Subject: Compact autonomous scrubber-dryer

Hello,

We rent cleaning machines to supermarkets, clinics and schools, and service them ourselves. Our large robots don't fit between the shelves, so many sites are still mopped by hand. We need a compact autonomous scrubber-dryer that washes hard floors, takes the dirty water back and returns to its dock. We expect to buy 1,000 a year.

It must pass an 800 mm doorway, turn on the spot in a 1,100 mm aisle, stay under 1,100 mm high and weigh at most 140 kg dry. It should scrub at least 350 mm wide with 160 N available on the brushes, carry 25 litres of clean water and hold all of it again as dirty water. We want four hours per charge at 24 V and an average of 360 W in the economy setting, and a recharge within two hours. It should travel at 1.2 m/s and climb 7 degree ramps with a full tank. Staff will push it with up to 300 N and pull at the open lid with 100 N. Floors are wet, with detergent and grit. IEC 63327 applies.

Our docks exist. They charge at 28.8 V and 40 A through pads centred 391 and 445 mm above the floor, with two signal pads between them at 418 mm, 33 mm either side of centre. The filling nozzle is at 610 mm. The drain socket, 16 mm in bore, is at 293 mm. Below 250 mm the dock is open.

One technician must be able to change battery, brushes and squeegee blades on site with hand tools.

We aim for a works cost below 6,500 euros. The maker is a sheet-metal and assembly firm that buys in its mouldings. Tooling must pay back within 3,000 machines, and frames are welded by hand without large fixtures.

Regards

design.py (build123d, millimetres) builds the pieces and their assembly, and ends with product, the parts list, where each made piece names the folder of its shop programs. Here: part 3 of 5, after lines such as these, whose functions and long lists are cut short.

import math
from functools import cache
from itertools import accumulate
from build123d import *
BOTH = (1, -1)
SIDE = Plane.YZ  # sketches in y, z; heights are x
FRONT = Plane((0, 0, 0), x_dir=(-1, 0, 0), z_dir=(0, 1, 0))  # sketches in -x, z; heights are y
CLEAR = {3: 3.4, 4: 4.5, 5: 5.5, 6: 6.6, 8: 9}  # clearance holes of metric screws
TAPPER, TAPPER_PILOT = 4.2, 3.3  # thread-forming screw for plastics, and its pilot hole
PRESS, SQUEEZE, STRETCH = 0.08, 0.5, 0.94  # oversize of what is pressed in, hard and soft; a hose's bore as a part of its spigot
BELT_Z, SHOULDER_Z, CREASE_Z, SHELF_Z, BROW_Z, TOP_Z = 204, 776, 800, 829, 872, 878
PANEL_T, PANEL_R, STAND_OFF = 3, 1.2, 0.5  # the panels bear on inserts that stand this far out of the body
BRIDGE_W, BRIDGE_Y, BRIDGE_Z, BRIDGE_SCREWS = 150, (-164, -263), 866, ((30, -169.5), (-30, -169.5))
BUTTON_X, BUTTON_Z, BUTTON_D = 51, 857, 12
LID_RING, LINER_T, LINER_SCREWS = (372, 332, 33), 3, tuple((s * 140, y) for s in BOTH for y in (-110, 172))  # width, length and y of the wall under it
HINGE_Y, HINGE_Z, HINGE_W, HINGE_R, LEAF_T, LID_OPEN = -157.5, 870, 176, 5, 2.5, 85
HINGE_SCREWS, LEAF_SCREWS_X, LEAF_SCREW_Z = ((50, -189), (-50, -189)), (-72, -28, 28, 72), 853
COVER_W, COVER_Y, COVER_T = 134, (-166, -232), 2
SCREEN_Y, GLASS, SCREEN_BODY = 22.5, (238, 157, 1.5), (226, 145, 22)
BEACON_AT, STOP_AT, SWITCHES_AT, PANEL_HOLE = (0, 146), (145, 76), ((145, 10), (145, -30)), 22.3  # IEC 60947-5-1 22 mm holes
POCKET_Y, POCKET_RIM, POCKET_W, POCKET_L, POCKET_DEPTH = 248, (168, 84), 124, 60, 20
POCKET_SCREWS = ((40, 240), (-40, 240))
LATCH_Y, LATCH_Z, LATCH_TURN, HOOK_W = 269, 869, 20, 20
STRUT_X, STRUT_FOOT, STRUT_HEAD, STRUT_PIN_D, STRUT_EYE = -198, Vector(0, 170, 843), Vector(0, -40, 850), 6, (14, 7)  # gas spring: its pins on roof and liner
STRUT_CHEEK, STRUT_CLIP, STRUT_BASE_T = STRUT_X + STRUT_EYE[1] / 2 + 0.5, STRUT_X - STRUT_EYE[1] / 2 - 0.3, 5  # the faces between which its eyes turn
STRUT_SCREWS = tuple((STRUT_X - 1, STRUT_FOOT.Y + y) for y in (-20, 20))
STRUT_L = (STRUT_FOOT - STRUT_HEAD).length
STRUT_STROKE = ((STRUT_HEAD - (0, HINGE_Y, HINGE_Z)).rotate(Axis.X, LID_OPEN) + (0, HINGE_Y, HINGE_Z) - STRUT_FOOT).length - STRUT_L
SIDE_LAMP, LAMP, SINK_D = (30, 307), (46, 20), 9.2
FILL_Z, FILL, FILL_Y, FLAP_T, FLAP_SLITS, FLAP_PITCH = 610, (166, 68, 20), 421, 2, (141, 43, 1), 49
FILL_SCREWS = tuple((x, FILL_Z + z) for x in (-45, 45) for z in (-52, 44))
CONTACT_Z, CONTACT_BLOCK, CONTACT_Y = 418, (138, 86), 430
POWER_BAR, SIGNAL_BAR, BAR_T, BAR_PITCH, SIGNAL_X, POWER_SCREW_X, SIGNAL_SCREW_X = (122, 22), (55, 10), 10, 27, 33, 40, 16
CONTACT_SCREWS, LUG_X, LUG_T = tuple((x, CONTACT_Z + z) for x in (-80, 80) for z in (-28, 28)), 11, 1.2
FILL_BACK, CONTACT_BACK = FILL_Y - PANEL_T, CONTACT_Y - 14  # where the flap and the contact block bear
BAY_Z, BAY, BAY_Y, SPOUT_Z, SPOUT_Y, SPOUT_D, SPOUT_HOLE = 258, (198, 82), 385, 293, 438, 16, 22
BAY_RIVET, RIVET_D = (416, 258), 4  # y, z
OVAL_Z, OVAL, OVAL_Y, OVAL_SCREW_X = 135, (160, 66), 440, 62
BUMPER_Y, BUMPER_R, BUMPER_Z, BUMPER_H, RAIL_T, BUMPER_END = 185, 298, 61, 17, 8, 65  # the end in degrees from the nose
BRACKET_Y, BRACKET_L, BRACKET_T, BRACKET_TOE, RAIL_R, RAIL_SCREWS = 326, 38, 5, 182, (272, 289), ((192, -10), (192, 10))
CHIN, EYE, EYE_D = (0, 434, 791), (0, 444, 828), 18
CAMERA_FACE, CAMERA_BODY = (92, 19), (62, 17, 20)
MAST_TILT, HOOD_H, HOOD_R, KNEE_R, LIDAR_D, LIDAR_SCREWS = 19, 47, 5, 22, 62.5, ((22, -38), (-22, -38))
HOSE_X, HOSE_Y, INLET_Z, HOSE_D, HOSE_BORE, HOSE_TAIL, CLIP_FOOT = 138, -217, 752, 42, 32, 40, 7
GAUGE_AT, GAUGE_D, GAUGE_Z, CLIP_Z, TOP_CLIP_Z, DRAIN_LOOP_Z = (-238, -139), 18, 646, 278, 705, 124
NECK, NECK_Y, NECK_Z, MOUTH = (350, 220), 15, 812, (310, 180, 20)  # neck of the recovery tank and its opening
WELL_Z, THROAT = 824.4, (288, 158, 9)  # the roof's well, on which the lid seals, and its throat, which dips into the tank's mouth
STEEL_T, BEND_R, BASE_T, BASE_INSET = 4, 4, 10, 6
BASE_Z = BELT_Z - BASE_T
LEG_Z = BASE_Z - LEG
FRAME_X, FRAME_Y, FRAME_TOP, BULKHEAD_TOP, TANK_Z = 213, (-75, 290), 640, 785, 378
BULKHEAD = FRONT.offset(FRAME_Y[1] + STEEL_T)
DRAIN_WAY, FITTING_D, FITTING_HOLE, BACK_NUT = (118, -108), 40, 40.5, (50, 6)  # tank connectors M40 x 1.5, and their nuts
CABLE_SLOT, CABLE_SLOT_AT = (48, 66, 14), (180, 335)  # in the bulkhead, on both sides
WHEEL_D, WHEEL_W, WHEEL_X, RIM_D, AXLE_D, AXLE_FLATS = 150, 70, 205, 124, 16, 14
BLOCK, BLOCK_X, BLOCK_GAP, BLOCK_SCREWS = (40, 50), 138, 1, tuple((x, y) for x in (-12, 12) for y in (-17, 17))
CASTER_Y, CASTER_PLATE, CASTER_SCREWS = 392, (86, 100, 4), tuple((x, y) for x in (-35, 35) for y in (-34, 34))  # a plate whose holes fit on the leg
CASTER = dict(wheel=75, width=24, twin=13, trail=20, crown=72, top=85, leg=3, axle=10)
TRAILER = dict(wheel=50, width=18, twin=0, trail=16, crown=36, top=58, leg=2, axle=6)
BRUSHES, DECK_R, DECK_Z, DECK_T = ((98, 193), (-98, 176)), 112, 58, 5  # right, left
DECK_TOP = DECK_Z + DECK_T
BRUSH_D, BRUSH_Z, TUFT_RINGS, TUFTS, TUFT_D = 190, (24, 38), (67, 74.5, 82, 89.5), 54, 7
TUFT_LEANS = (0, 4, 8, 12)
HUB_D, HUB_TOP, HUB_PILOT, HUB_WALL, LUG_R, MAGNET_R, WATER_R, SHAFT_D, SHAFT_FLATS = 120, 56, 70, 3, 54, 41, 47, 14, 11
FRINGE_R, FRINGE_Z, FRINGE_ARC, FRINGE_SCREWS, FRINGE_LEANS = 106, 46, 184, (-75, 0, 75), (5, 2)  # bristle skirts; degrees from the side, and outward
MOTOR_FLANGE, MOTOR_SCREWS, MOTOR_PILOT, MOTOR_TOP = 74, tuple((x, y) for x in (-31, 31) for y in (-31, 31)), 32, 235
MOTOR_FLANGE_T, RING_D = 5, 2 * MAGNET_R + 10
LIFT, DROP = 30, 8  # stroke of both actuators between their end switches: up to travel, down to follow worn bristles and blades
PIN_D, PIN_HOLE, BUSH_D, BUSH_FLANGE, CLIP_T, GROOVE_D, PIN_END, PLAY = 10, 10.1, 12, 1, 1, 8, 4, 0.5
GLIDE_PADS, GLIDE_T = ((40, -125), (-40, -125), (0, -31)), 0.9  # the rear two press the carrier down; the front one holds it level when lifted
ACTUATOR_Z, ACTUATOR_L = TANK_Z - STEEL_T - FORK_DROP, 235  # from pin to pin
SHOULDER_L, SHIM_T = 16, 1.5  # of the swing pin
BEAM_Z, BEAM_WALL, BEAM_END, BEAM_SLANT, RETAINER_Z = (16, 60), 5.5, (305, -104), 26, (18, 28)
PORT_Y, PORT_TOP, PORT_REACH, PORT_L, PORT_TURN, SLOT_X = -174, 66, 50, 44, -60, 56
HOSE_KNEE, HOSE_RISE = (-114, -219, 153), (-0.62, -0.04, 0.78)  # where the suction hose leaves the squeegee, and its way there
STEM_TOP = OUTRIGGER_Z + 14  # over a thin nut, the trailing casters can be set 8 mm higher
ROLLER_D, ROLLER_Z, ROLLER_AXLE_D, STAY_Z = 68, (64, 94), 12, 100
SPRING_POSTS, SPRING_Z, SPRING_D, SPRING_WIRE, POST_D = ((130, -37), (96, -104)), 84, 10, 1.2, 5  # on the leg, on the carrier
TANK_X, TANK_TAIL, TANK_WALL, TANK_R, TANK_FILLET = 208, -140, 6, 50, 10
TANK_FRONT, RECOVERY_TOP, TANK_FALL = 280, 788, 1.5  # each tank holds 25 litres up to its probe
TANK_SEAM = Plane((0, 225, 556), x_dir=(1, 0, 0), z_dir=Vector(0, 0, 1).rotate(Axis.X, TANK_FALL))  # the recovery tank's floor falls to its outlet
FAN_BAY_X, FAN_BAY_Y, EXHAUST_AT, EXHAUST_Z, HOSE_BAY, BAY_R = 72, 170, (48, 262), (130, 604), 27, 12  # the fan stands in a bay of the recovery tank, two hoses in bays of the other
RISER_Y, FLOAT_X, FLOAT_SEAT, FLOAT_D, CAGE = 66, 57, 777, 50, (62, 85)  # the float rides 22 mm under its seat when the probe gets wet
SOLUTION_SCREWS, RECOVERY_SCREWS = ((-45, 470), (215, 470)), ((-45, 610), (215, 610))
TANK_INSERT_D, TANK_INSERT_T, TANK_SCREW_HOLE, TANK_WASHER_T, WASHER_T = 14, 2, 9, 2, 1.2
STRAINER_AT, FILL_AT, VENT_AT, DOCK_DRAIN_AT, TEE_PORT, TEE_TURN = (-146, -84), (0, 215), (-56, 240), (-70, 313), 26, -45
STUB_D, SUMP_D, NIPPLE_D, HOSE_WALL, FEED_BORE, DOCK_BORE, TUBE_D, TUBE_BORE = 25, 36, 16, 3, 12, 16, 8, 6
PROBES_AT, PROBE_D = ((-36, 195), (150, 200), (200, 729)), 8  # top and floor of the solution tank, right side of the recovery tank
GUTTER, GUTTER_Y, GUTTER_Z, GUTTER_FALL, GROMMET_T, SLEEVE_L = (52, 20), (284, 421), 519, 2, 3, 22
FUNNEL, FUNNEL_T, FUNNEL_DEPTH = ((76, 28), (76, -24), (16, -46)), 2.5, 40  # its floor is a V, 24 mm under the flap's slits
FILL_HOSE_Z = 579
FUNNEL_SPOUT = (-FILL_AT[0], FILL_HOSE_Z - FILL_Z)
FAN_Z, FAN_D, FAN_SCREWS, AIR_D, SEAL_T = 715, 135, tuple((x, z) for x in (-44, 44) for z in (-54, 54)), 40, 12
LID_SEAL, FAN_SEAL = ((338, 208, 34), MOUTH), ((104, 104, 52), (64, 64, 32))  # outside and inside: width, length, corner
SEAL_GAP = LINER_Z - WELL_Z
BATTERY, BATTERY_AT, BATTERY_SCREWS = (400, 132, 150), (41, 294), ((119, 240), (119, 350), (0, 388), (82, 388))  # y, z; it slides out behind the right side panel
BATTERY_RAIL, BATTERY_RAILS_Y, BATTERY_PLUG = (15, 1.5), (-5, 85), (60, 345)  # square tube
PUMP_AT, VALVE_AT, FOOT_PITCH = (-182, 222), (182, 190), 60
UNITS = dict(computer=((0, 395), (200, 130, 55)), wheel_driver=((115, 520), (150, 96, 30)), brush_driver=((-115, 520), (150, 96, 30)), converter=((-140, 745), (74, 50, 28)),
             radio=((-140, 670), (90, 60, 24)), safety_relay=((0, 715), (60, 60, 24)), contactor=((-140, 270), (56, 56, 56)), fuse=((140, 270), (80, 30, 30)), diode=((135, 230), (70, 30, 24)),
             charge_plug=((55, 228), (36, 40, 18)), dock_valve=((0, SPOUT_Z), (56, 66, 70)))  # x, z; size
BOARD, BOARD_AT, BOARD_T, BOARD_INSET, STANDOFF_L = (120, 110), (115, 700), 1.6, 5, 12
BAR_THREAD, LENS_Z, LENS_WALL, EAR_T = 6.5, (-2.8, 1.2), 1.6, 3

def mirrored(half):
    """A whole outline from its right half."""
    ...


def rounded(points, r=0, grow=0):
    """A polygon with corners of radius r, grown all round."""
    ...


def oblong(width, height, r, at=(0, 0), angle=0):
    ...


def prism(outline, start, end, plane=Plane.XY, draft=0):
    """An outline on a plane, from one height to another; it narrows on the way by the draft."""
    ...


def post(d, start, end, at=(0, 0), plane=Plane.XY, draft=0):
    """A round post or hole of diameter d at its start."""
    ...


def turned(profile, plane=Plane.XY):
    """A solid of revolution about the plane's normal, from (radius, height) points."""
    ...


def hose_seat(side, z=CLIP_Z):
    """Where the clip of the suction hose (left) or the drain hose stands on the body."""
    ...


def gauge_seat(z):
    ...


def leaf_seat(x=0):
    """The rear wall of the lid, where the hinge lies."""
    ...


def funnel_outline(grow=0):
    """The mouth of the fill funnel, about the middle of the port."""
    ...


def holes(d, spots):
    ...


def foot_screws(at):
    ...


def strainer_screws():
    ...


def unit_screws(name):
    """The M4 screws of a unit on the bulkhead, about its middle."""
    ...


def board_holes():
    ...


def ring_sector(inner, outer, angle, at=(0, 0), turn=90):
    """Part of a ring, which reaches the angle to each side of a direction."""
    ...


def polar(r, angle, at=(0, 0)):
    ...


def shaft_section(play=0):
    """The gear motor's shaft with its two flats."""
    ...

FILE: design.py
# ---------------------------------------------------------------- tanks, ports and lights


def tank_form(floor, top, wall, bays):
    """Between two planes. Each bay has its x, the y of its back, its half width, the radius at its mouth, and opens ahead (1) or aft (-1)."""
    with BuildPart() as tank:
        with BuildSketch() as plan:
            add(oblong(2 * (TANK_X - wall), TANK_FRONT - TANK_TAIL - 2 * wall, TANK_R - wall, (0, (TANK_FRONT + TANK_TAIL) / 2)))
            for x, back, half, r, way in bays:
                add(oblong(2 * (half + wall), 200, 16 + wall, (x, back + way * (100 - wall))), mode=Mode.SUBTRACT)
                fillet(plan.vertices().group_by(Axis.Y)[-(way > 0)].sort_by_distance((x, back, 0))[:2], r - wall)
        extrude(amount=TOP_Z)
        split(bisect_by=floor.offset(wall), keep=Keep.TOP)
        split(bisect_by=top.offset(-wall), keep=Keep.BOTTOM)
        ends = tank.faces().sort_by(Axis.Z)
        fillet(ends[0].edges() + ends[-1].edges(), TANK_FILLET - wall)
    return tank.part


def solution_form(wall):
    bays = [(x, y - way * HOSE_BAY, HOSE_BAY, BAY_R, way) for (x, y), way in ((EXHAUST_AT, 1), (DRAIN_WAY, -1))]
    return tank_form(Plane.XY.offset(TANK_Z), TANK_SEAM, wall, bays)


def recovery_form(wall):
    shoulder = RECOVERY_TOP - wall
    with BuildPart() as tank:
        add(tank_form(TANK_SEAM, Plane.XY.offset(RECOVERY_TOP), wall, [(0, FAN_BAY_Y, FAN_BAY_X, 20, 1)]))
        add(prism(oblong(NECK[0] - 2 * wall, NECK[1] - 2 * wall, 40 - wall, (0, NECK_Y)), shoulder, NECK_Z - wall))
        fillet(tank.edges().group_by(Axis.Z)[-1], 9 - wall)
        fillet(tank.faces().filter_by(Plane.XY).sort_by_distance((0, FAN_BAY_Y - 25, shoulder))[0].inner_wires()[0].edges(), 6 + wall)
    return tank.part


def tank_seats(spots):
    return [Plane((s * TANK_X, y, z), x_dir=(0, s, 0), z_dir=(s, 0, 0)) for s in BOTH for y, z in spots]


def on_seam(at):
    """Where a plumb line meets the slope between the two tanks."""
    return Plane(TANK_SEAM.intersect(Axis((*at, 0), (0, 0, 1))), x_dir=(1, 0, 0), z_dir=TANK_SEAM.z_dir)


def sump_seat():
    return on_seam(DRAIN_WAY).reverse()


def nipple_seats():
    """The outlet and the vent of the solution tank."""
    return [*down(TANK_Z, [STRAINER_AT]), on_seam(VENT_AT)]


def probe_seats():
    """Solution tank full, solution tank empty, recovery tank full."""
    return [on_seam(PROBES_AT[0]), *down(TANK_Z, PROBES_AT[1:2]), Plane((TANK_X, *PROBES_AT[2]), z_dir=(1, 0, 0))]


def air_seats():
    """Where the air enters the recovery tank, and where it leaves for the fan."""
    return [Plane((-HOSE_X, TANK_TAIL, INLET_Z), z_dir=(0, -1, 0)), Plane((0, FAN_BAY_Y, FAN_Z), z_dir=(0, 1, 0))]


def solution_holes():
    return [*((seat, TANK_INSERT_D) for seat in tank_seats(SOLUTION_SCREWS)), *((seat, NIPPLE_D) for seat in nipple_seats()), (on_seam(FILL_AT), HOSE_BORE),
            *((seat, PROBE_D + 2 * GROMMET_T) for seat in probe_seats()[:2])]


def recovery_holes():
    return [*((seat, TANK_INSERT_D) for seat in tank_seats(RECOVERY_SCREWS)), *zip(air_seats(), (AIR_D + 2 * GROMMET_T, FITTING_D + 1)), (probe_seats()[2], PROBE_D + 2 * GROMMET_T), (sump_seat(), SUMP_D)]


def recovery_openings():
    """The mouth is routed square to the floor on which the tank stands."""
    return [(Plane((0, NECK_Y, NECK_Z), x_dir=(1, 0, 0), z_dir=TANK_SEAM.z_dir), oblong(*MOUTH), -TANK_WALL - 4, 4)]


def tank(form, drilled, routed=()):
    with BuildPart() as hollow:
        add(form(0))
        add(form(TANK_WALL), mode=Mode.SUBTRACT)
        add([post(d, 1, -TANK_WALL - 1, plane=seat) for seat, d in drilled] + [prism(outline, a, b, plane) for plane, outline, a, b in routed], mode=Mode.SUBTRACT)
    return hollow.part


def make_solution_tank():
    return tank(solution_form, solution_holes())


def make_recovery_tank():
    """It stands on its sloping floor."""
    with BuildPart() as upright:
        add(TANK_SEAM.to_local_coords(tank(recovery_form, recovery_holes(), recovery_openings())))
    return upright.part


def gasket(outer, inner):
    """Soft closed-cell foam, squeezed by 28 per cent."""
    with BuildPart() as ring:
        with BuildSketch():
            add(oblong(*outer))
            add(oblong(*inner), mode=Mode.SUBTRACT)
        extrude(amount=SEAL_T)
    return ring.part


def make_lid_gasket():
    return gasket(*LID_SEAL)


def make_fan_seal():
    return gasket(*FAN_SEAL)


def fill_flange(hole):
    with BuildSketch() as flange:
        low, top = (z - FILL_Z + s * 9 for (_, z), s in zip(FILL_SCREWS, (-1, 1)))
        add(rounded(mirrored([(FILL[0] / 2 + 2, top), (FILL[0] / 2 + 2, low + 22), (FILL_SCREWS[-1][0] + 6, low), (0, low - 6)]), 14))  # drips run to its tip, over the gutter
        add(holes(hole, [(x, z - FILL_Z) for x, z in FILL_SCREWS]), mode=Mode.SUBTRACT)
    return flange.sketch


def make_fill_flap():
    """Eight rubber fingers, which the dock's nozzle pushes aside."""
    with BuildPart() as flap:
        with BuildSketch():
            add(fill_flange(10))
            Rectangle(FLAP_SLITS[0], FLAP_SLITS[2], mode=Mode.SUBTRACT)
            with GridLocations(FLAP_PITCH, 0, 3, 1):
                Rectangle(FLAP_SLITS[2], FLAP_SLITS[1], mode=Mode.SUBTRACT)
        extrude(amount=FLAP_T)
    return flap.part

def funnel_hollow():
    return [prism(funnel_outline(), 0, -FUNNEL_DEPTH, draft=1), post(HOSE_BORE - 4.5, -FUNNEL_DEPTH, -FUNNEL_DEPTH - 30, FUNNEL_SPOUT, draft=1)]


def make_fill_funnel():
    """Behind the flap."""
    with BuildPart() as funnel:
        add([prism(fill_flange(CLEAR[4]), 0, -FUNNEL_T), prism(funnel_outline(FUNNEL_T), 0, -FUNNEL_DEPTH - FUNNEL_T, draft=1)])
        add(post(HOSE_BORE + 0.5, -FUNNEL_DEPTH - FUNNEL_T, -FUNNEL_DEPTH - 30, FUNNEL_SPOUT, draft=1))
        add(funnel_hollow(), mode=Mode.SUBTRACT)
    return funnel.part


def bar_screws():
    """The two screws of each contact: the power bars, then the signal bars."""
    return [*((a * POWER_SCREW_X, b * BAR_PITCH) for b in BOTH for a in BOTH), *((b * SIGNAL_X + a * SIGNAL_SCREW_X, 0) for b in BOTH for a in BOTH)]


def block_hollow():
    return prism(oblong(CONTACT_BLOCK[0] - 6, CONTACT_BLOCK[1] - 6, 3), CONTACT_BACK - CONTACT_Y - 3, -3, draft=1)


def make_contact_block():
    """Its origin is the middle of the face on which the contacts lie."""
    (width, height), back = CONTACT_BLOCK, CONTACT_BACK - CONTACT_Y
    with BuildPart() as block:
        add([prism(oblong(2 * CONTACT_SCREWS[-1][0] + 14, height + 4, 8), back - 3, back, draft=1), prism(oblong(width, height, 6), back, 5, draft=1)])
        add([block_hollow(), prism(oblong(width - 5.6, height - 5.6, 3.2), 0, 5, draft=-1)], mode=Mode.SUBTRACT)
        add([post(CLEAR[4], back - 3, 0, at) for at in bar_screws() + [(x, z - CONTACT_Z) for x, z in CONTACT_SCREWS]], mode=Mode.SUBTRACT)
        add([prism(oblong(30, 16, 4, (-LUG_X / 2, s * BAR_PITCH)), -3, 0, draft=-1) for s in BOTH], mode=Mode.SUBTRACT)  # the cable lugs lie on the bars themselves
    return block.part


def contact_bar(size, threads_x):
    with BuildPart() as bar:
        add(prism(oblong(*size, 3), 0, BAR_T))
        add([post(4, 0, BAR_THREAD, (x, 0)) for x in threads_x], mode=Mode.SUBTRACT)
    return bar.part


def make_power_contact():
    return contact_bar(POWER_BAR, (-POWER_SCREW_X, 0, POWER_SCREW_X))


def make_signal_contact():
    return contact_bar(SIGNAL_BAR, (-SIGNAL_SCREW_X, SIGNAL_SCREW_X))


def lens_hollow():
    return prism(oblong(LAMP[0] - 2 * LENS_WALL, LAMP[1] - 2 * LENS_WALL, LAMP[1]), LENS_Z[0], LENS_Z[1] - LENS_WALL, draft=1)


def make_lens():
    with BuildPart() as lens:
        add(prism(oblong(*LAMP, LAMP[1]), *LENS_Z, draft=1))
        add(lens_hollow(), mode=Mode.SUBTRACT)
    return lens.part


def make_control_board():
    with BuildPart() as board:
        with BuildSketch():
            Rectangle(*BOARD)
            add(holes(3.2, board_holes()), mode=Mode.SUBTRACT)
        extrude(amount=BOARD_T)
    return board.part


# ---------------------------------------------------------------- bought parts


def hexagon(flats, start, end):
    with BuildSketch() as section:
        RegularPolygon(flats / 2, 6, major_radius=False)
    return prism(section.sketch, start, end)


def solid(plus, minus=()):
    """One part from what is added and what is taken away."""
    with BuildPart() as part:
        add(list(plus))
        if minus:
            add(list(minus), mode=Mode.SUBTRACT)
    return part.part


def dome(r, start, height, top=0):
    """A round cap that closes from radius r to its top."""
    with BuildPart() as cap:
        with BuildSketch(Plane.XZ):
            with BuildLine():
                chord = Vector(top - r, height)
                ThreePointArc((r, start), Vector(r, start) + chord / 2 + Vector(chord.Y, -chord.X) * 0.18 * min(abs(height) / r, 1) * math.copysign(1, height), (top, start + height))
                Polyline(*([(top, start + height)] if top else []), (0, start + height), (0, start), (r, start))
            make_face()
        revolve(axis=Axis.Z)
    return cap.part


HEADS = {"ISO4762": {4: (7, 4, 3), 5: (8.5, 5, 4), 6: (10, 6, 5)}, "ISO7380": {3: (5.7, 1.65, 2), 4: (7.6, 2.2, 2.5), 5: (9.5, 2.75, 3)},
         "ISO10642": {4: (8.96, 2.48, 2.5), 6: (13.44, 3.72, 4)}, "TAPPING": {TAPPER: (8, 3.5, 2.6)}}  # diameter, height, key


@cache
def make_standard(name):
    """A screw, insert, stand-off, dowel or magnet by its name."""
    kind, size = name.split()
    d, length = map(float, size.lstrip("M").split("x"))
    if kind == "INSERT":
        return solid([post(d + 1, 0, -length)], [post(d, 0, -length)])
    if kind == "STANDOFF":
        return solid([post(d + 1.2, 0, length)], [post(d, 0, length)])
    if kind in ("MAGNET", "ISO2338"):
        return solid([post(d, 0, length)])
    head, height, key = HEADS[kind][d]
    if kind == "ISO10642":
        return solid([post(d, 0, -length), post(head, 0, -height, draft=45)], [hexagon(key, -0.7 * height, 0)])
    shank = [post(d, 0, 0.8 * d - length), post(d, 0.8 * d - length, -length, draft=26.5)] if kind == "TAPPING" else [post(d, 0, -length)]
    brim = {"ISO4762": 0.9, "ISO7380": 0.15, "TAPPING": 0.55}[kind] * height
    top = head / 2 - {"ISO4762": 0.05, "ISO7380": 0.27, "TAPPING": 0.18}[kind] * head
    return solid([*shank, post(head, 0, brim), dome(head / 2, brim, height - brim, top)], [hexagon(key, 0.45 * height, height)])


def make_nut(kind):
    """The M8 nuts: plain, thin, with a nylon ring, or domed."""
    crown = {"lock": [post(12.2, 6.8, 9.2, draft=20)], "dome": [post(12.3, 6.4, 9.8), dome(6.15, 9.8, 6.2)]}.get(kind, [])
    return solid([hexagon(13, 0, {"dome": 6.4, "thin": 4}.get(kind, 6.8)), *crown], [post(8, 0, 9.6)])


def make_back_nut():
    return solid([hexagon(BACK_NUT[0], 0, BACK_NUT[1])], [post(FITTING_D, 0, BACK_NUT[1])])


def e_clip(groove, outside, t):
    """DIN 6799."""
    mouth = [(0, 0.41 * groove), (0.62 * groove, 0.41 * groove), (outside / 2, 0.55 * groove)]
    return solid([post(outside, 0, t)], [post(groove, 0, t), prism(rounded([*((x, -y) for x, y in mouth), *mouth[::-1]]), 0, t)])


def washer(bore, outside, t):
    return solid([post(outside, 0, t)], [post(bore, 0, t)])


def grommet(hole, bore, wall):
    """Pushed into a wall under z = 0 until its lip catches; hole and bore as width, length and corner."""
    def band(grow, start, end):
        return prism(oblong(hole[0] + 2 * grow, hole[1] + 2 * grow, hole[2] + grow), start, end)

    return solid([band(3, 0, 2), band(SQUEEZE / 4, -wall, 0), band(0.8, -wall - 1.5, -wall)], [prism(oblong(*bore), -wall - 2, 3)])


def round_grommet(hole, bore, wall):
    return grommet((hole, hole, hole), (bore, bore, bore), wall)


def make_slot_grommet():
    width, height, r = CABLE_SLOT
    return grommet(CABLE_SLOT, (width - 4, height - 4, r - 2), STEEL_T)


def make_cable_lug():
    """Bent square: its ring lies on z = 0, and its barrel points along z."""
    return solid([prism(oblong(LUG_X + 10, 10, 5, (LUG_X / 2, 0)), 0, LUG_T), post(8, LUG_T, 14, (LUG_X, 0))], [post(4.3, 0, LUG_T)])


def make_bush():
    return solid([post(18, 0, BUSH_FLANGE), post(BUSH_D + PRESS, 0, -STEEL_T)], [post(PIN_D + 0.06, -STEEL_T, BUSH_FLANGE)])


def make_glide_pad():
    return solid([post(18, 0, GLIDE_T), post(BUSH_D + PRESS, 0, -STEEL_T)])


def make_swing_pin():
    """ISO 7379, standing on its head; z = 0 is the end of the shoulder."""
    foot = -SHOULDER_L
    return solid([post(8, 0, 13), post(PIN_D - 0.02, foot, 0), post(16, foot - 7, foot)], [hexagon(5, foot - 7, foot - 3)])


def make_spring_post():
    return solid([post(5, -7, 0), hexagon(8, 0, 4), post(POST_D, 4, 18), post(8, 18, 20)])


def make_stay_post():
    length = STAY_Z - BEAM_Z[1] - STEEL_T
    return solid([post(6, -14, 0), hexagon(10, 0, length)], [post(6, length - 12, length)])


def star_knob(neck):
    with BuildSketch() as star:
        Circle(17)
        add(holes(17, [polar(21.5, angle) for angle in range(0, 360, 72)]), mode=Mode.SUBTRACT)
        fillet(star.vertices(), 3)
    with BuildPart() as knob:
        add([post(16, 0, neck), prism(star.sketch, neck, neck + 13)])
        fillet(knob.edges().group_by(Axis.Z)[-1], 2)
        add(washer(10, 12, 0.6).moved(Pos(0, 0, neck + 12.4)), mode=Mode.SUBTRACT)  # the seam round its cap
    return knob.part


def make_star_knob():
    return solid([star_knob(11)], [post(8, 0, 18)])


def make_clamp_knob():
    return solid([star_knob(11), post(8, 0, -25)])


def make_wheel_stator():
    """z points outward from the middle of the wheel."""
    end, shoulder = (BLOCK_X + s * BLOCK[0] / 2 - WHEEL_X for s in (-1, 1))
    flats = [prism(oblong(2 * AXLE_D, 4, 1, (0, s * (AXLE_FLATS / 2 + 2))), end, shoulder) for s in BOTH]
    lever = prism(oblong(92, 22, 11, (-35, 0)), shoulder + 5, shoulder + 8)
    return solid([post(AXLE_D, end, 28), post(108, -24, 24), lever], [*flats, post(8, end, end + 30)])


def make_wheel_rotor():
    r, w = RIM_D / 2, WHEEL_W / 2
    return turned([(8.05, -w), (r - 3, -w), (r, 2 - w), (r, w - 2), (r - 3, w), (27, w + 5), (26, w + 14), (24, w + 16), (0, w + 16), (0, 28.3), (8.05, 28.3), (8.05, 24.3), (54.5, 24.3), (54.5, -24.3), (8.05, -24.3)])


def tyre(outer, inner, width, r):
    with BuildPart() as ring:
        add(post(outer, -width / 2, width / 2))
        fillet(ring.edges().filter_by(GeomType.CIRCLE), r)
        add(post(inner, -width, width), mode=Mode.SUBTRACT)
    return ring.part


def make_tyre():
    return tyre(WHEEL_D, RIM_D, WHEEL_W - 4, 7)


def make_twin_wheel():
    wheel, bore = tyre(CASTER["wheel"], 20, CASTER["width"], 11), CASTER["axle"] + 0.1
    half = CASTER["twin"] + CASTER["width"] / 2
    return solid([post(26, -half, half), *(wheel.moved(Pos(0, 0, s * CASTER["twin"])) for s in BOTH)], [post(bore, -half, half)])


def make_trailer_wheel():
    return tyre(TRAILER["wheel"], TRAILER["axle"] + 0.1, TRAILER["width"], 4.5)


def caster_axle(size):
    return Vector(0, -size["trail"], size["wheel"] / 2)


def caster_fork(size):
    """It swivels about the z axis, at its height over the floor."""
    axle, top, r = caster_axle(size), size["top"] - 0.1, size["crown"] / 2
    half, under = size["twin"] + size["width"] / 2 + 0.3, size["wheel"] + 3
    reach = math.sqrt(r * r - (half + size["leg"]) ** 2)
    with BuildSketch() as cheek:
        add(rounded([(reach, top), (-reach, top), (axle.Y - size["axle"] * 1.3, axle.Z - size["axle"]), (axle.Y + size["axle"] * 0.6, axle.Z - size["axle"])]))
        fillet(cheek.vertices().group_by(Axis.Y)[0], size["axle"] * 0.7)
    ends = [post(size["axle"] * 1.6, s * half, s * (half + size["leg"] + 3), (axle.Y, axle.Z), SIDE) for s in BOTH]
    return solid([post(2 * r, under, top), post(size["axle"], -half, half, (axle.Y, axle.Z), SIDE), *ends, *(prism(cheek.sketch, s * half, s * (half + size["leg"]), SIDE) for s in BOTH)], [post(10.1, under, top)])


def caster_race(size, top):
    return [post(size["crown"], size["top"], top), post(10, size["wheel"] + 2.9, top), post(16, size["wheel"] + 1.4, size["wheel"] + 2.9)]


def make_caster_plate():
    low = LEG_Z - CASTER_PLATE[2]
    return solid([*caster_race(CASTER, low), prism(oblong(*CASTER_PLATE[:2], 5), low, LEG_Z)], [post(CLEAR[6], low, LEG_Z, at) for at in CASTER_SCREWS])


def make_trailer_stem():
    return solid([*caster_race(TRAILER, 68), hexagon(14, 68, 72), post(8, 72, STEM_TOP)])


def make_brush_motor():
    flange = DECK_TOP + MOTOR_FLANGE_T
    return solid([prism(oblong(MOTOR_FLANGE, MOTOR_FLANGE, 6), DECK_TOP, flange), post(MOTOR_PILOT - 0.3, DECK_Z + 0.5, DECK_TOP), post(70, flange, 124), post(76, 124, MOTOR_TOP - 9), post(70, MOTOR_TOP - 9, MOTOR_TOP, draft=30)],
                 [post(18.1, DECK_Z, 80), post(26.2, 79.9, 92.1), *(post(CLEAR[5], DECK_TOP, flange, at) for at in MOTOR_SCREWS)])


def make_brush_spindle():
    end = BRUSH_Z[1] + 1
    return solid([prism(shaft_section(), end, HUB_TOP), post(18, HUB_TOP, 80), post(26, 80, 92)], [post(6, end, end + 16)])


def make_brush_disc():
    low, top = BRUSH_Z
    slots = [prism(oblong(4.6, 14.6, 1.5, polar(LUG_R, angle), angle), low, top) for angle in range(45, 360, 90)]
    return solid([post(BRUSH_D, low, top)], [post(2 * TUFT_RINGS[-1] + 8, low, low + 2), post(HUB_PILOT, low, top), post(RING_D, top - 1.5, top), *slots, *(post(8, low, top, polar(LUG_R - 2, angle)) for angle in range(22, 360, 90))])


def make_brush_ring():
    return solid([post(RING_D + PRESS, BRUSH_Z[1] - 1.5, BRUSH_Z[1])], [post(HUB_PILOT, 0, HUB_TOP)])


@cache
def make_bristles():
    low = BRUSH_Z[0]
    tufts = []
    for ring, (r, lean) in enumerate(zip(TUFT_RINGS, TUFT_LEANS)):
        foot = Pos(r + (low + 1) * math.tan(math.radians(lean))) * Rot(0, -lean, 0)
        tuft = post(TUFT_D, -1, low + 1.4, draft=1.5).moved(foot).split(Plane.XY, Keep.TOP)
        tufts += [tuft.rotate(Axis.Z, (k + ring / 2) * 360 / TUFTS) for k in range(TUFTS)]
    return solid([post(2 * TUFT_RINGS[-1] + 8 + PRESS, low, low + 2), *tufts], [post(2 * TUFT_RINGS[0] - 8, low, low + 2)])


@cache
def make_fringe():
    """A curved strip brush round the outer side of a disc."""
    rows = {s: post(4.4, 1, 2 - FRINGE_Z, draft=1.4).moved(Pos(FRINGE_R + 2.4 * s, 0, FRINGE_Z) * Rot(0, -lean, 0)) for s, lean in zip(BOTH, FRINGE_LEANS)}
    tufts = [tuft.rotate(Axis.Z, (k + s / 4) * FRINGE_ARC / 67) for s, tuft in rows.items() for k in range(-32, 33)]
    return solid([prism(ring_sector(FRINGE_R - 5.5, FRINGE_R + 5.5, FRINGE_ARC / 2, turn=0), FRINGE_Z, DECK_Z), *tufts], [post(TAPPER_PILOT, FRINGE_Z + 0.5, DECK_Z, polar(FRINGE_R, angle)) for angle in FRINGE_SCREWS])


def nipple(d, spigot, length):
    """Spun into a tank's wall, flush with its inside."""
    return solid([post(d + PRESS, -TANK_WALL, 0), post(d + 4, 0, 2), post(spigot, 2, length)], [post(spigot - 3, -TANK_WALL, length)])


def make_nozzle():
    return solid([post(5, -DECK_T, 0), hexagon(8, 0, 4), post(TUBE_BORE + 1, 4, 18, draft=2)], [post(2.5, -DECK_T, 18)])


def make_actuator_case():
    """Its origin is the middle of the rear pin."""
    return solid([post(20, -10, 10, plane=SIDE), prism(oblong(20, 16, 3), -22, 0), prism(oblong(80, 40, 20, (20, 0)), -56, -22), post(36, -56, -125, (40, 0)), post(32, -56, -150)],
                 [post(PIN_HOLE, -10, 10, plane=SIDE), post(20.1, -100 + LIFT, -150)])


def make_actuator_rod():
    return solid([post(20, -100, -ACTUATOR_L - 11)], [post(PIN_HOLE, -10, 10, (0, -ACTUATOR_L), SIDE)])


def make_battery():
    """It slides in on two rails; its end plate has a grip, a socket and four screws."""
    (length, depth, height), (y, z), face = BATTERY, BATTERY_AT, FRAME_X + STEEL_T
    plate = prism(oblong(depth + 20, height + 28, 4, (y + 10, z + 14)), face, face + EAR_T, SIDE)
    grip = prism(oblong(110, 14, 4, (y, z - 30)), face, face + 30, SIDE).cut(prism(oblong(94, 20, 4, (y, z - 30)), face, face + 23, SIDE))
    return solid([prism(oblong(depth, height, 4, BATTERY_AT), face - length, face, SIDE), plate, grip, prism(oblong(50, 30, 3, BATTERY_PLUG), face, face + 20, SIDE)],
                 [post(CLEAR[5], face, face + EAR_T, at, SIDE) for at in BATTERY_SCREWS])


def footed(*parts):
    """A unit that stands on two M5 threads."""
    return solid([prism(oblong(40, FOOT_PITCH + 16, 6), 0, 10), *parts], [post(5, 0, 10, at) for at in foot_screws((0, 0))])


def make_pump():
    return footed(prism(oblong(24, 40, 3), 10, 20), post(44, -20, 55, (0, 36), FRONT), prism(oblong(48, 48, 8, (0, 36)), -50, -20, FRONT), *(post(7, -62, -50, (x, 36), FRONT) for x in (-12, 12)))


def make_water_valve():
    return footed(prism(oblong(28, 36, 4), 10, 36), post(30, 36, 72), post(7, -32, 0, (0, 23), FRONT), *(post(7, 0, 32, (s * 8, 23), FRONT) for s in BOTH))


def make_strainer():
    """It hangs from z = 0, and is fed from above. Its cock shuts off the bowl; the port ahead of the cock feeds the level tube, by which the tank is also drained."""
    ears = [(x - STRAINER_AT[0], y - STRAINER_AT[1]) for x, y in strainer_screws()]
    return solid([prism(oblong(FOOT_PITCH + 14, 16, 8, angle=45), -EAR_T, 0), post(44, 0, -28), post(38, -28, -72, draft=3), post(7, 0, 32, (0, -16), SIDE), post(FEED_BORE, 0, 36),
                  post(14, -28, 0, (0, -16), FRONT), prism(oblong(9, 40, 4, (0, -28)), -32, -28, FRONT), post(FEED_BORE, 0, -44, (0, -16), SIDE)],
                 [post(CLEAR[5], -EAR_T, 0, at) for at in ears])


def make_unit(name, fins=0):
    """A cased unit on the bulkhead, with ears for its screws."""
    width, height, depth = UNITS[name][1]
    grooves = [prism(oblong(width + 2, height / fins * 0.6, 0.5, (0, (k + 0.5) * height / (fins + 1) + height / (fins + 1) / 2 - height / 2)), depth * 0.7, depth) for k in range(fins)]
    return solid([prism(oblong(width + 24, height, 4), 0, EAR_T), prism(oblong(width, height, 3), 0, depth)], [*grooves, *(post(CLEAR[4], 0, EAR_T, at) for at in unit_screws(name))])


def make_dock_valve():
    """Its inlet reaches back through the bulkhead. Its spout is cut on the slant, and reaches through the bay to the face of the front panel."""
    (width, _, depth), tip, (x, y) = UNITS["dock_valve"][1], SPOUT_Y - BULKHEAD.origin.Y, (-DOCK_DRAIN_AT[0], DOCK_DRAIN_AT[1] - SPOUT_Z)
    spout = post(SPOUT_D - 0.6, depth, tip + 9).split(Plane((0, 0, tip), z_dir=(0, -0.45, 1)), Keep.BOTTOM)
    inlet = tube(bent_path(12, (width / 2 - 1, y, 20), (x, y, 20), (x, y, -30)), DOCK_BORE, DOCK_BORE - 3)
    return solid([make_unit("dock_valve"), spout, inlet], [post(SPOUT_D - 4, depth - 18, tip + 9)])


def make_fan():
    """z points from the bulkhead to the inlet; its outlet bends down into the exhaust hose."""
    length, (x, y) = FRAME_Y[1] - FAN_BAY_Y - SEAL_GAP, EXHAUST_AT
    way = bent_path(24, (x, 0, 84), (x, -55, 84), (x, -98, FRAME_Y[1] - y), (x, EXHAUST_Z[1] - FAN_Z - 24, FRAME_Y[1] - y))
    return solid([*(post(10, 0, 2, at) for at in FAN_SCREWS), prism(oblong(108, 128, 10), 2, 8), post(92, 8, 56), post(FAN_D, 56, length), tube(way, HOSE_BORE, HOSE_BORE - 3)],
                 [post(AIR_D, length - 25, length), *(post(5, 0, 8, at) for at in FAN_SCREWS)])


def tube(path, d, bore):
    with BuildPart() as bent:
        with BuildSketch(Plane(path @ 0, z_dir=path % 0)):
            Circle(d / 2)
            Circle(bore / 2, mode=Mode.SUBTRACT)
        sweep(path=path)
    return bent.part


def bent_path(r, *points):
    with BuildLine() as path:
        FilletPolyline(*points, radius=r)
    return path.wire()


def make_float_valve():
    """A standpipe to the fan, screwed through the tank's wall, whose mouth a ball shuts when the tank is full."""
    wall, top, at, (bore, height) = FAN_BAY_Y - TANK_WALL - 1.6, FLOAT_SEAT + 24, (FLOAT_X, RISER_Y), CAGE
    pipe = tube(bent_path(22, (0, FAN_BAY_Y + BACK_NUT[1] + 1, FAN_Z), (0, RISER_Y, FAN_Z), (0, RISER_Y, top), (*at, top), (*at, FLOAT_SEAT)), AIR_D, AIR_D - 6)
    flange = post(56, wall - 4, wall, (0, FAN_Z), FRONT).cut(post(AIR_D - 2, wall - 4, wall, (0, FAN_Z), FRONT))
    windows = [prism(oblong(14, 24, 2, polar(bore / 2, angle, at), angle), FLOAT_SEAT - height + 6, FLOAT_SEAT - 3) for angle in range(0, 360, 60)]
    return solid([pipe, flange, post(bore + 6, FLOAT_SEAT - height - 3, FLOAT_SEAT + 2, at)], [post(bore, FLOAT_SEAT - height, FLOAT_SEAT, at), post(AIR_D - 6, FLOAT_SEAT, FLOAT_SEAT + 2, at), *windows])


def make_float():
    with BuildPart() as ball:
        Sphere(FLOAT_D / 2)
    return ball.part


def elbow(stub, d, reach, length, deep=TANK_WALL + 1, oversize=PRESS):
    """A hose elbow: its stub goes into a wall at z = 0, and its spigot points to -y."""
    bore = min(stub, d) - 4
    return solid([tube(bent_path(d / 2 + 1.5, (0, 0, 1), (0, 0, reach), (0, -length, reach)), d, bore), post(stub + oversize, -deep, 1), post(max(stub, d) + 4, 0.4, 2.4)], [post(bore, -deep, 2.4)])


def make_level_elbow():
    return solid([elbow(14, GAUGE_D - 6, CLIP_FOOT + GAUGE_D / 2, 26, 8), washer(GAUGE_D - 1, GAUGE_D + 8, 2.5).moved(Pos(0, 0, 0.4))])


def make_inlet_elbow():
    x, cuff = -HOSE_X, INLET_Z - 50
    return solid([tube(bent_path(24, (x, TANK_TAIL + SLEEVE_L, INLET_Z), (x, HOSE_Y, INLET_Z), (x, HOSE_Y, cuff)), AIR_D, HOSE_BORE - 4), post(HOSE_D + 6, cuff, cuff + 24, (x, HOSE_Y)), post(HOSE_BORE, cuff - 22, cuff, (x, HOSE_Y))],
                 [post(HOSE_BORE - 4, cuff - 22, cuff + 25, (x, HOSE_Y))])


def make_air_grommet():
    """Its sleeve reaches into the tank, and carries the basket."""
    hole, bore = AIR_D + 2 * GROMMET_T, AIR_D - 2 * SQUEEZE
    return solid([round_grommet(hole, bore, TANK_WALL), post(hole, -TANK_WALL, -SLEEVE_L)], [post(bore, 0, -SLEEVE_L)])


def make_debris_basket():
    """Its collar is pushed on to the inlet, and it lifts out through the tank's mouth."""
    collar, start, end = AIR_D + 2 * GROMMET_T - SQUEEZE, -TANK_WALL - 4, -122
    slots = [prism(oblong(2, 90, 0.5, (x, -25)), start - 20, end + 8) for x in range(-30, 31, 6)]
    return solid([prism(oblong(80, 76, 8, (0, -12)), start - 8, end), post(collar + 5, start, start - 8)], [prism(oblong(76, 80, 6, (0, -8)), start - 10, end + 2), post(collar, start, start - 10), *slots])


def make_mouth_seal():
    """It grips the rim of the tank's mouth. Its bulb bears sideways on the roof's throat, and so takes up 6 mm of error in height."""
    width, length, r = MOUTH
    with BuildPart() as seal:
        add(prism(oblong(width + 14, length + 14, r + 7), -TANK_WALL - 2, 2))
        add(prism(oblong(width + 20, length + 20, r + 10), -TANK_WALL + 0.1, -0.1).cut(prism(oblong(*MOUTH), -TANK_WALL, 0)), mode=Mode.SUBTRACT)
        add(prism(oblong(THROAT[0] + 4, THROAT[1] + 4, THROAT[2] + 2), -TANK_WALL - 2, 2), mode=Mode.SUBTRACT)
    return seal.part


def make_drain_tee():
    """It stands in the base plate: the recovery tank drains into it, and on to the drain hose and the dock's valve."""
    foot = -BASE_T - BACK_NUT[1] - 2
    return solid([post(FITTING_D, foot, 46), post(56, 0, 4), post(HOSE_BORE, foot - 24, 72), post(DOCK_BORE, 0, -TEE_PORT - 24, (0, TEE_PORT), SIDE)],
                 [post(HOSE_BORE - 4, foot - 24, 72), post(DOCK_BORE - 3, 0, -TEE_PORT - 24, (0, TEE_PORT), SIDE)])


def hose_clamp(bore):
    """DIN 3017, on a hose of that bore; its screw lies toward +y."""
    d = bore + 2 * HOSE_WALL
    return solid([post(d + 1, -4.5, 4.5), prism(oblong(12, 7, 2, (0, d / 2 + 2.5)), -5, 5), post(6, 5, 11, (d / 2 + 3, 0), SIDE)], [post(d - 0.6, -6, 6)])


def hose(path, bore):
    return tube(path, bore + 2 * HOSE_WALL, bore * STRETCH)


def smooth(start, first, last, end, *between):
    """A path that runs straight for a cuff at each end."""
    a, b = Vector(start) + Vector(first) * 26, Vector(end) - Vector(last) * 26
    return Wire([Edge.make_line(start, a), Edge.make_spline([a, *map(Vector, between), b], [Vector(first), Vector(last)]), Edge.make_line(b, end)])


def corrugated(path, cuffs=(26, 26), pitch=9):
    """A ribbed hose with a plain cuff at each end."""
    ribbed = path.length - sum(cuffs)
    steps = 2 * round(ribbed / pitch)
    places = [0, *(cuffs[0] + ribbed * k / steps for k in range(steps + 1)), path.length]
    rings, across = [], Vector(0, 1, 0)
    for place in places:
        way = path % (place / path.length)
        across = (across - way * across.dot(way)).normalized()
        rings.append(Plane(path @ (place / path.length), x_dir=across, z_dir=way))
    outer = [Wire.make_circle(HOSE_D / 2 - 2.5 * (k % 2 == 0 and 0 < k < steps + 2), ring) for k, ring in enumerate(rings)]
    inner = [Wire.make_circle(HOSE_BORE * STRETCH / 2, ring) for ring in (rings[0], *rings[1:-1:2], rings[-1])]
    walls = [face for wires in (outer, inner) for face in Shell.make_loft(wires, ruled=True).faces()]
    return Solid(Shell(walls + [Face(outer[k], [inner[k]]) for k in (0, -1)]))


def in_clip(seat, d=HOSE_D):
    return seat.offset(CLIP_FOOT + d / 2).origin


def port_seat():
    return Location((0, PORT_Y, PORT_TOP), PORT_TURN)


@cache
def make_suction_hose():
    clip = in_clip(hose_seat(-1))
    path = smooth(clip - Vector(0, 0, HOSE_TAIL), (0, 0, 1), (0, 0, 1), (-HOSE_X, HOSE_Y, INLET_Z - 50), clip + Vector(0, 0, 10), clip + Vector(0, 0, 70), (-HOSE_X, HOSE_Y, 520))
    return corrugated(path, (3, 26))


@cache
def make_squeegee_hose():
    """The length of the suction hose that rides with the squeegee."""
    start, way = (port_seat() * Pos(0, 22 - PORT_L, PORT_REACH)).position, (*polar(1, PORT_TURN - 90), 0)
    return corrugated(smooth(start, way, Vector(HOSE_RISE).normalized(), HOSE_KNEE), (26, 3))


def drain_mouth():
    """The upper end of the drain hose, in line with its two clips."""
    low, top = in_clip(hose_seat(1)), in_clip(hose_seat(1, TOP_CLIP_Z))
    return Plane(top, z_dir=top - low).offset(40)


@cache
def make_drain_hose():
    """It leaves the tee under the base plate, and stands in its two clips."""
    mouth = drain_mouth()
    knee = mouth.offset((DRAIN_LOOP_Z - mouth.origin.Z) / mouth.z_dir.Z).origin
    return corrugated(bent_path(36, (*DRAIN_WAY, BASE_Z - BACK_NUT[1] - 2), (*DRAIN_WAY, DRAIN_LOOP_Z), knee, mouth.origin))


def make_sump_hose():
    seat = sump_seat()
    return hose(smooth(seat.offset(2).origin, seat.z_dir, (0, 0, -1), (*DRAIN_WAY, BELT_Z + 47)), HOSE_BORE)


def tee_seat():
    return Location((*DRAIN_WAY, BELT_Z), TEE_TURN)


def make_dock_hose():
    """It runs behind the battery and round its left end."""
    (x, z), lane = DOCK_DRAIN_AT, 15 - FRAME_X
    start, corner = ((tee_seat() * Pos(-reach, 0, TEE_PORT)).position for reach in (TEE_PORT, 72))
    return hose(bent_path(40, start, corner, (lane, corner.Y, 262), (lane, 218, 300), (x, 218, z), (x, FRAME_Y[1] - 2, z)), DOCK_BORE)


def make_feed_hose():
    return hose(Edge.make_line((*STRAINER_AT, BELT_Z + 2), (*STRAINER_AT, TANK_Z - 2)), FEED_BORE)


def make_exhaust_hose():
    return hose(Edge.make_line(*((*EXHAUST_AT, z) for z in EXHAUST_Z)), HOSE_BORE)


def make_drain_cap():
    """A plug with a cup to grip it by."""
    return solid([post(HOSE_BORE, -20, 0), post(HOSE_D + 4, 0, 26, draft=2), post(HOSE_D + 2, 26, 34)], [post(HOSE_BORE - 6, -20, -3), post(HOSE_D - 4, 3, 34)])


def make_fill_hose():
    return hose(Edge.make_line(*((FILL_AT[0], y, FILL_HOSE_Z) for y in (FILL_AT[1] + 22, FILL_BACK - FUNNEL_DEPTH - 6))), HOSE_BORE)


def make_level_tube():
    (x, y), z, top = STRAINER_AT, BASE_Z - 16, in_clip(gauge_seat(GAUGE_Z), GAUGE_D)
    low, rise = in_clip(gauge_seat(CLIP_Z), GAUGE_D), gauge_seat(GAUGE_Z).y_dir
    return tube(bent_path(26, (x - 24, y, z), (x - 70, y, z), (low.X, low.Y, z), low + Vector(0, 0, 60), top - rise * 60, top - rise * 11), GAUGE_D, (GAUGE_D - 6) * STRETCH)


def pipe_clip(d):
    """It stands on z = 0, and the hose runs along y."""
    middle = CLIP_FOOT + d / 2
    return solid([post(d + 5, -8, 8, (0, middle), FRONT), prism(oblong(14, 16, 1), 0, CLIP_FOOT)],
                 [post(d - 0.4, -9, 9, (0, middle), FRONT), prism(oblong(0.8 * d, 20, 1), middle, middle + d), post(CLEAR[4], 0, 3), post(9, 3, middle)])


def make_push_rivet():
    return solid([dome(3.8, 0, 1.8, 1.5), post(RIVET_D - 0.1, 0, -PANEL_T - 0.1), post(RIVET_D + 0.8, -PANEL_T - 0.1, -PANEL_T - 4, draft=14)])


def make_tank_insert():
    """A closed boss of HDPE round a blind brass thread, spin-welded into the tank's wall."""
    return solid([post(TANK_INSERT_D + PRESS, -12, 0), post(TANK_INSERT_D + 8, 0, TANK_INSERT_T)], [post(5, -8, TANK_INSERT_T)])


def make_tank_shim():
    """A pack of slotted shims, as thick as each moulding needs."""
    gap = FRAME_X - TANK_X - TANK_INSERT_T
    return solid([prism(oblong(20, 24, 3), 0, gap)], [prism(oblong(CLEAR[5], 24, 3, (0, -9.25)), 0, gap)])


def make_level_sensor():
    return solid([post(18, 2, 9), post(8, 9, 14), post(PROBE_D, -11, 2)])

def make_safety_edge():
    with BuildPart() as edge:
        with BuildSketch(Plane((0, BUMPER_Y, BUMPER_Z), x_dir=(*polar(1, 90 - BUMPER_END), 0), z_dir=(*polar(1, -BUMPER_END), 0))) as section:
            add(rounded([(r, s * BUMPER_H / 2) for r, s in ((RAIL_R[1], -1), (BUMPER_R, -1), (BUMPER_R, 1), (RAIL_R[1], 1))]))
            fillet(section.vertices().group_by(Axis.X)[-1], 7)
        revolve(axis=Axis((0, BUMPER_Y, 0), (0, 0, 1)), revolution_arc=2 * BUMPER_END)
        add([prism(ring_sector(RAIL_R[1], BUMPER_R + 1, 3, (0, BUMPER_Y), 90 + s * (BUMPER_END - 2.5)), BUMPER_Z - 9.5, BUMPER_Z + 9.5) for s in BOTH])
        for s in BOTH:  # a round plug closes each end cap
            add(post(13, -2, 3, plane=Plane((*polar(BUMPER_R + 1, 90 + s * (BUMPER_END - 1), (0, BUMPER_Y)), BUMPER_Z), z_dir=(*polar(1, 90 + s * (BUMPER_END - 1)), 0))))
    return edge.part


def make_depth_camera():
    width, height = CAMERA_FACE
    return solid([prism(oblong(width + 3, height + 3, 8.5), 0, 0.8), prism(oblong(width, height, 7), -3, 0), prism(oblong(*CAMERA_BODY[:2], 3), -CAMERA_BODY[2], -3)],
                 [prism(oblong(width - 8, height - 6, 5), 0.2, 1), *(post(8, -0.6, 1, (x, 0)) for x in (-28, 0, 28))])


def make_colour_camera():
    return solid([post(EYE_D + 3, 0, 0.8), post(EYE_D, -14, 0)], [post(EYE_D - 6, -0.6, 1)])


def make_low_sensor():
    with BuildSketch() as plate:
        add(oblong(OVAL[0] - 8, OVAL[1] - 8, 24))
        add([oblong(40, 48, 3, (0, 36)), *holes(CLEAR[4], [(s * OVAL_SCREW_X, 0) for s in BOTH])], mode=Mode.SUBTRACT)
    return solid([prism(plate.sketch, 0, 2), prism(oblong(76, 22, 4, (0, -2)), -22, 0)], [prism(oblong(24, 18, 3, (s * 28, -2)), -4, 2) for s in BOTH])


def make_low_sensor_eye():
    return solid([post(20, 2, 16, (0, -2), draft=3), dome(9.2, 16, 3).moved(Location((0, -2)))])


def make_lidar():
    tab = prism(oblong(2 * LIDAR_SCREWS[0][0] + 12, 18, 5, (0, LIDAR_SCREWS[0][1] + 3)), -2.5, 0)
    return solid([post(LIDAR_D, -2.5, HOOD_H - 9), tab], [post(CLEAR[4], -3, 0, at) for at in LIDAR_SCREWS])


def make_lidar_dome():
    return dome(LIDAR_D / 2 - 3, -2.5, -22)


def make_light():
    return solid([prism(oblong(LAMP[0] - 10, LAMP[1] - 8, 4), LENS_Z[1] - LENS_WALL - 2, LENS_Z[1] - LENS_WALL)])


def make_screen():
    return solid([prism(oblong(*GLASS[:2], 8), -GLASS[2], 0), prism(oblong(*SCREEN_BODY[:2], 3), -GLASS[2] - SCREEN_BODY[2], -GLASS[2])])


def panel_device(*parts, minus=()):
    """What stands on the console, with its M22 stem below."""
    return solid([*parts, post(22, -30, 0)], minus)


def make_panel_nut():
    return solid([hexagon(27, 0, 5)], [post(22, 0, 5)])


def make_beacon_base():
    return panel_device(post(66, 0, 4, draft=20))


def make_beacon_lens():
    ribs = [(r - (z - 4) * 0.04, z + dz) for z in range(6, 42, 3) for r, dz in ((25, 0), (24.75, 1.5))]
    return turned([(0, 4), (25, 4), *ribs, (23.3, 43), (20, 46), (0, 46)])


def make_stop_collar():
    return panel_device(post(44, 0, 1.5), post(26, 1.5, 9), minus=[post(14.1, -6, 9)])


def make_stop_button():
    rings = [washer(d - 1.2, d, 1).moved(Pos(0, 0, 22.5)) for d in (8, 13, 18)]
    return solid([post(14, -2, 13), post(31, 13, 20), dome(15.5, 20, 3, 10)], [*rings, *(post(5, 13, 23, polar(17.4, angle)) for angle in range(0, 360, 30))])


def make_switch():
    return panel_device(post(25, 0, 3, draft=25), post(17, 3, 4))


def make_legend_plate():
    return solid([prism(ring_sector(10, 26, 36), 0, 0.8), post(25, 0, 0.8)], [post(PANEL_HOLE, 0, 1)])


def make_handle_button():
    return solid([post(BUTTON_D, -16, 0), post(BUTTON_D + 1, -4.8, -8, draft=9), post(BUTTON_D + 5, 0, 2), dome(BUTTON_D / 2 + 1, 2, 3)])


def make_hinge_leaf():
    axis, top = (HINGE_Y, HINGE_Z), BRIDGE_Z + LEAF_T
    return solid([prism(oblong(COVER_W, 40, 3, (0, HINGE_Y - 26.5)), BRIDGE_Z, top), prism(oblong(HINGE_W / 2, 12, 1, (0, HINGE_Y - 6)), BRIDGE_Z, top), post(2 * HINGE_R, -HINGE_W / 4, HINGE_W / 4, axis, SIDE), post(4, -HINGE_W / 2, HINGE_W / 2, axis, SIDE)],
                 [post(CLEAR[4], BRIDGE_Z, top, at) for at in HINGE_SCREWS])


def make_hinge_flap():
    axis, inner = (HINGE_Y, HINGE_Z), HINGE_W / 4 + 0.2
    return solid([prism(oblong(HINGE_W, 26, 2, (0, 4)), 0, LEAF_T, leaf_seat()), post(2 * HINGE_R, -HINGE_W / 2, HINGE_W / 2, axis, SIDE)],
                 [post(2 * HINGE_R + 8, -inner, inner, axis, SIDE), post(4.05, -HINGE_W, HINGE_W, axis, SIDE), *(post(CLEAR[4], 0, LEAF_T, plane=leaf_seat(x)) for x in LEAF_SCREWS_X)])


def strut_eye(z):
    """The eye at an end of the gas spring, and its hole."""
    d, width = STRUT_EYE
    return post(d, -width / 2, width / 2, (0, z), SIDE), post(STRUT_PIN_D + 0.1, -width, width, (0, z), SIDE)


def make_strut_tube():
    eye, hole = strut_eye(0)
    return solid([eye, post(6.5, 5, 28), post(15, 28, 168)], [hole, post(12.1, 30.5, 160), post(6.1, 160, 168)])


def make_strut_rod():
    """Its piston ends the lid's travel."""
    (eye, hole), piston = strut_eye(STRUT_L), 160 - STRUT_STROKE
    return solid([eye, post(6, piston, STRUT_L - 5), post(12, piston - 8, piston)], [hole])


def strut_pin(at, oversize=0):
    """From the inner side of its cheek out past the groove for a DIN 6799 clip."""
    inner, groove = STRUT_CHEEK + LINER_T, STRUT_CLIP - 0.75
    return [post(d, a, b, (at.Y, at.Z), SIDE) for d, a, b in ((STRUT_PIN_D + oversize, inner, STRUT_CHEEK), (STRUT_PIN_D, STRUT_CHEEK, STRUT_CLIP), (5, STRUT_CLIP, groove), (STRUT_PIN_D, groove, groove - 2))]


def make_strut_pin():
    inner = STRUT_CHEEK + LINER_T
    return solid([*strut_pin(STRUT_HEAD, PRESS), post(10, inner, inner + 1.5, (STRUT_HEAD.Y, STRUT_HEAD.Z), SIDE)])


def make_strut_bracket():
    top = SHELF_Z + STRUT_BASE_T
    cheek = prism(oblong(18, STRUT_FOOT.Z + 7 - SHELF_Z, 3, (STRUT_FOOT.Y, (STRUT_FOOT.Z + 7 + SHELF_Z) / 2)), STRUT_CHEEK, STRUT_CHEEK + LINER_T, SIDE)
    return solid([prism(oblong(16, 56, 4, (STRUT_SCREWS[0][0], STRUT_FOOT.Y)), SHELF_Z, top), cheek, *strut_pin(STRUT_FOOT)], [post(5, SHELF_Z, top, at) for at in STRUT_SCREWS])


def make_latch_base():
    floor, axis = TOP_Z - POCKET_DEPTH, (LATCH_Y, LATCH_Z)
    ears = [prism(oblong(10, LATCH_Z + 4 - floor, 2, (LATCH_Y, (LATCH_Z + 4 + floor) / 2)), s * 48, s * 52, SIDE) for s in BOTH]
    return solid([prism(oblong(110, 48, 6, (0, POCKET_Y + 3)), floor, floor + 2), *ears, post(4, -50, 50, axis, SIDE)],
                 [prism(oblong(HOOK_W + 3, 24, 1, (0, LATCH_Y + 4.2)), floor, floor + 2), *(post(CLEAR[4], floor, floor + 2, at) for at in POCKET_SCREWS)])


def make_latch_paddle():
    """Lifting its rear edge swings the hook back from under the keeper; so does the ramp under the hook when the lid is pushed shut."""
    axis, toe = (LATCH_Y, LATCH_Z), SHELF_Z - 0.3
    hook = rounded([(LATCH_Y - 3, LATCH_Z), (LATCH_Y - 3, toe - 10), (LATCH_Y - 2, toe - 10), (LATCH_Y + 6.5, toe - 3.2), (LATCH_Y + 3.5, toe), (LATCH_Y + 1, toe), (LATCH_Y + 1, LATCH_Z)])
    return solid([prism(oblong(118, 27, 5, (0, LATCH_Y - 8.5)), TOP_Z - 3, TOP_Z), prism(oblong(8, 12, 3, (LATCH_Y, LATCH_Z + 2)), -47.8, 47.8, SIDE), prism(hook, -HOOK_W / 2, HOOK_W / 2, SIDE)], [post(4.05, -50, 50, axis, SIDE)])


# ---------------------------------------------------------------- where the copies sit


def facing(way, points, across=None):
    """Seats at the points, with their z axis that way."""
    return [Plane(point, x_dir=across, z_dir=way) for point in points]


def up(z, spots):
    return facing((0, 0, 1), [(*at, z) for at in spots], (1, 0, 0))


def down(z, spots):
    return facing((0, 0, -1), [(*at, z) for at in spots], (1, 0, 0))


def ahead(y, spots):
    return facing((0, 1, 0), [(x, y, z) for x, z in spots], (-1, 0, 0))


def astern(y, spots):
    return facing((0, -1, 0), [(x, y, z) for x, z in spots], (1, 0, 0))
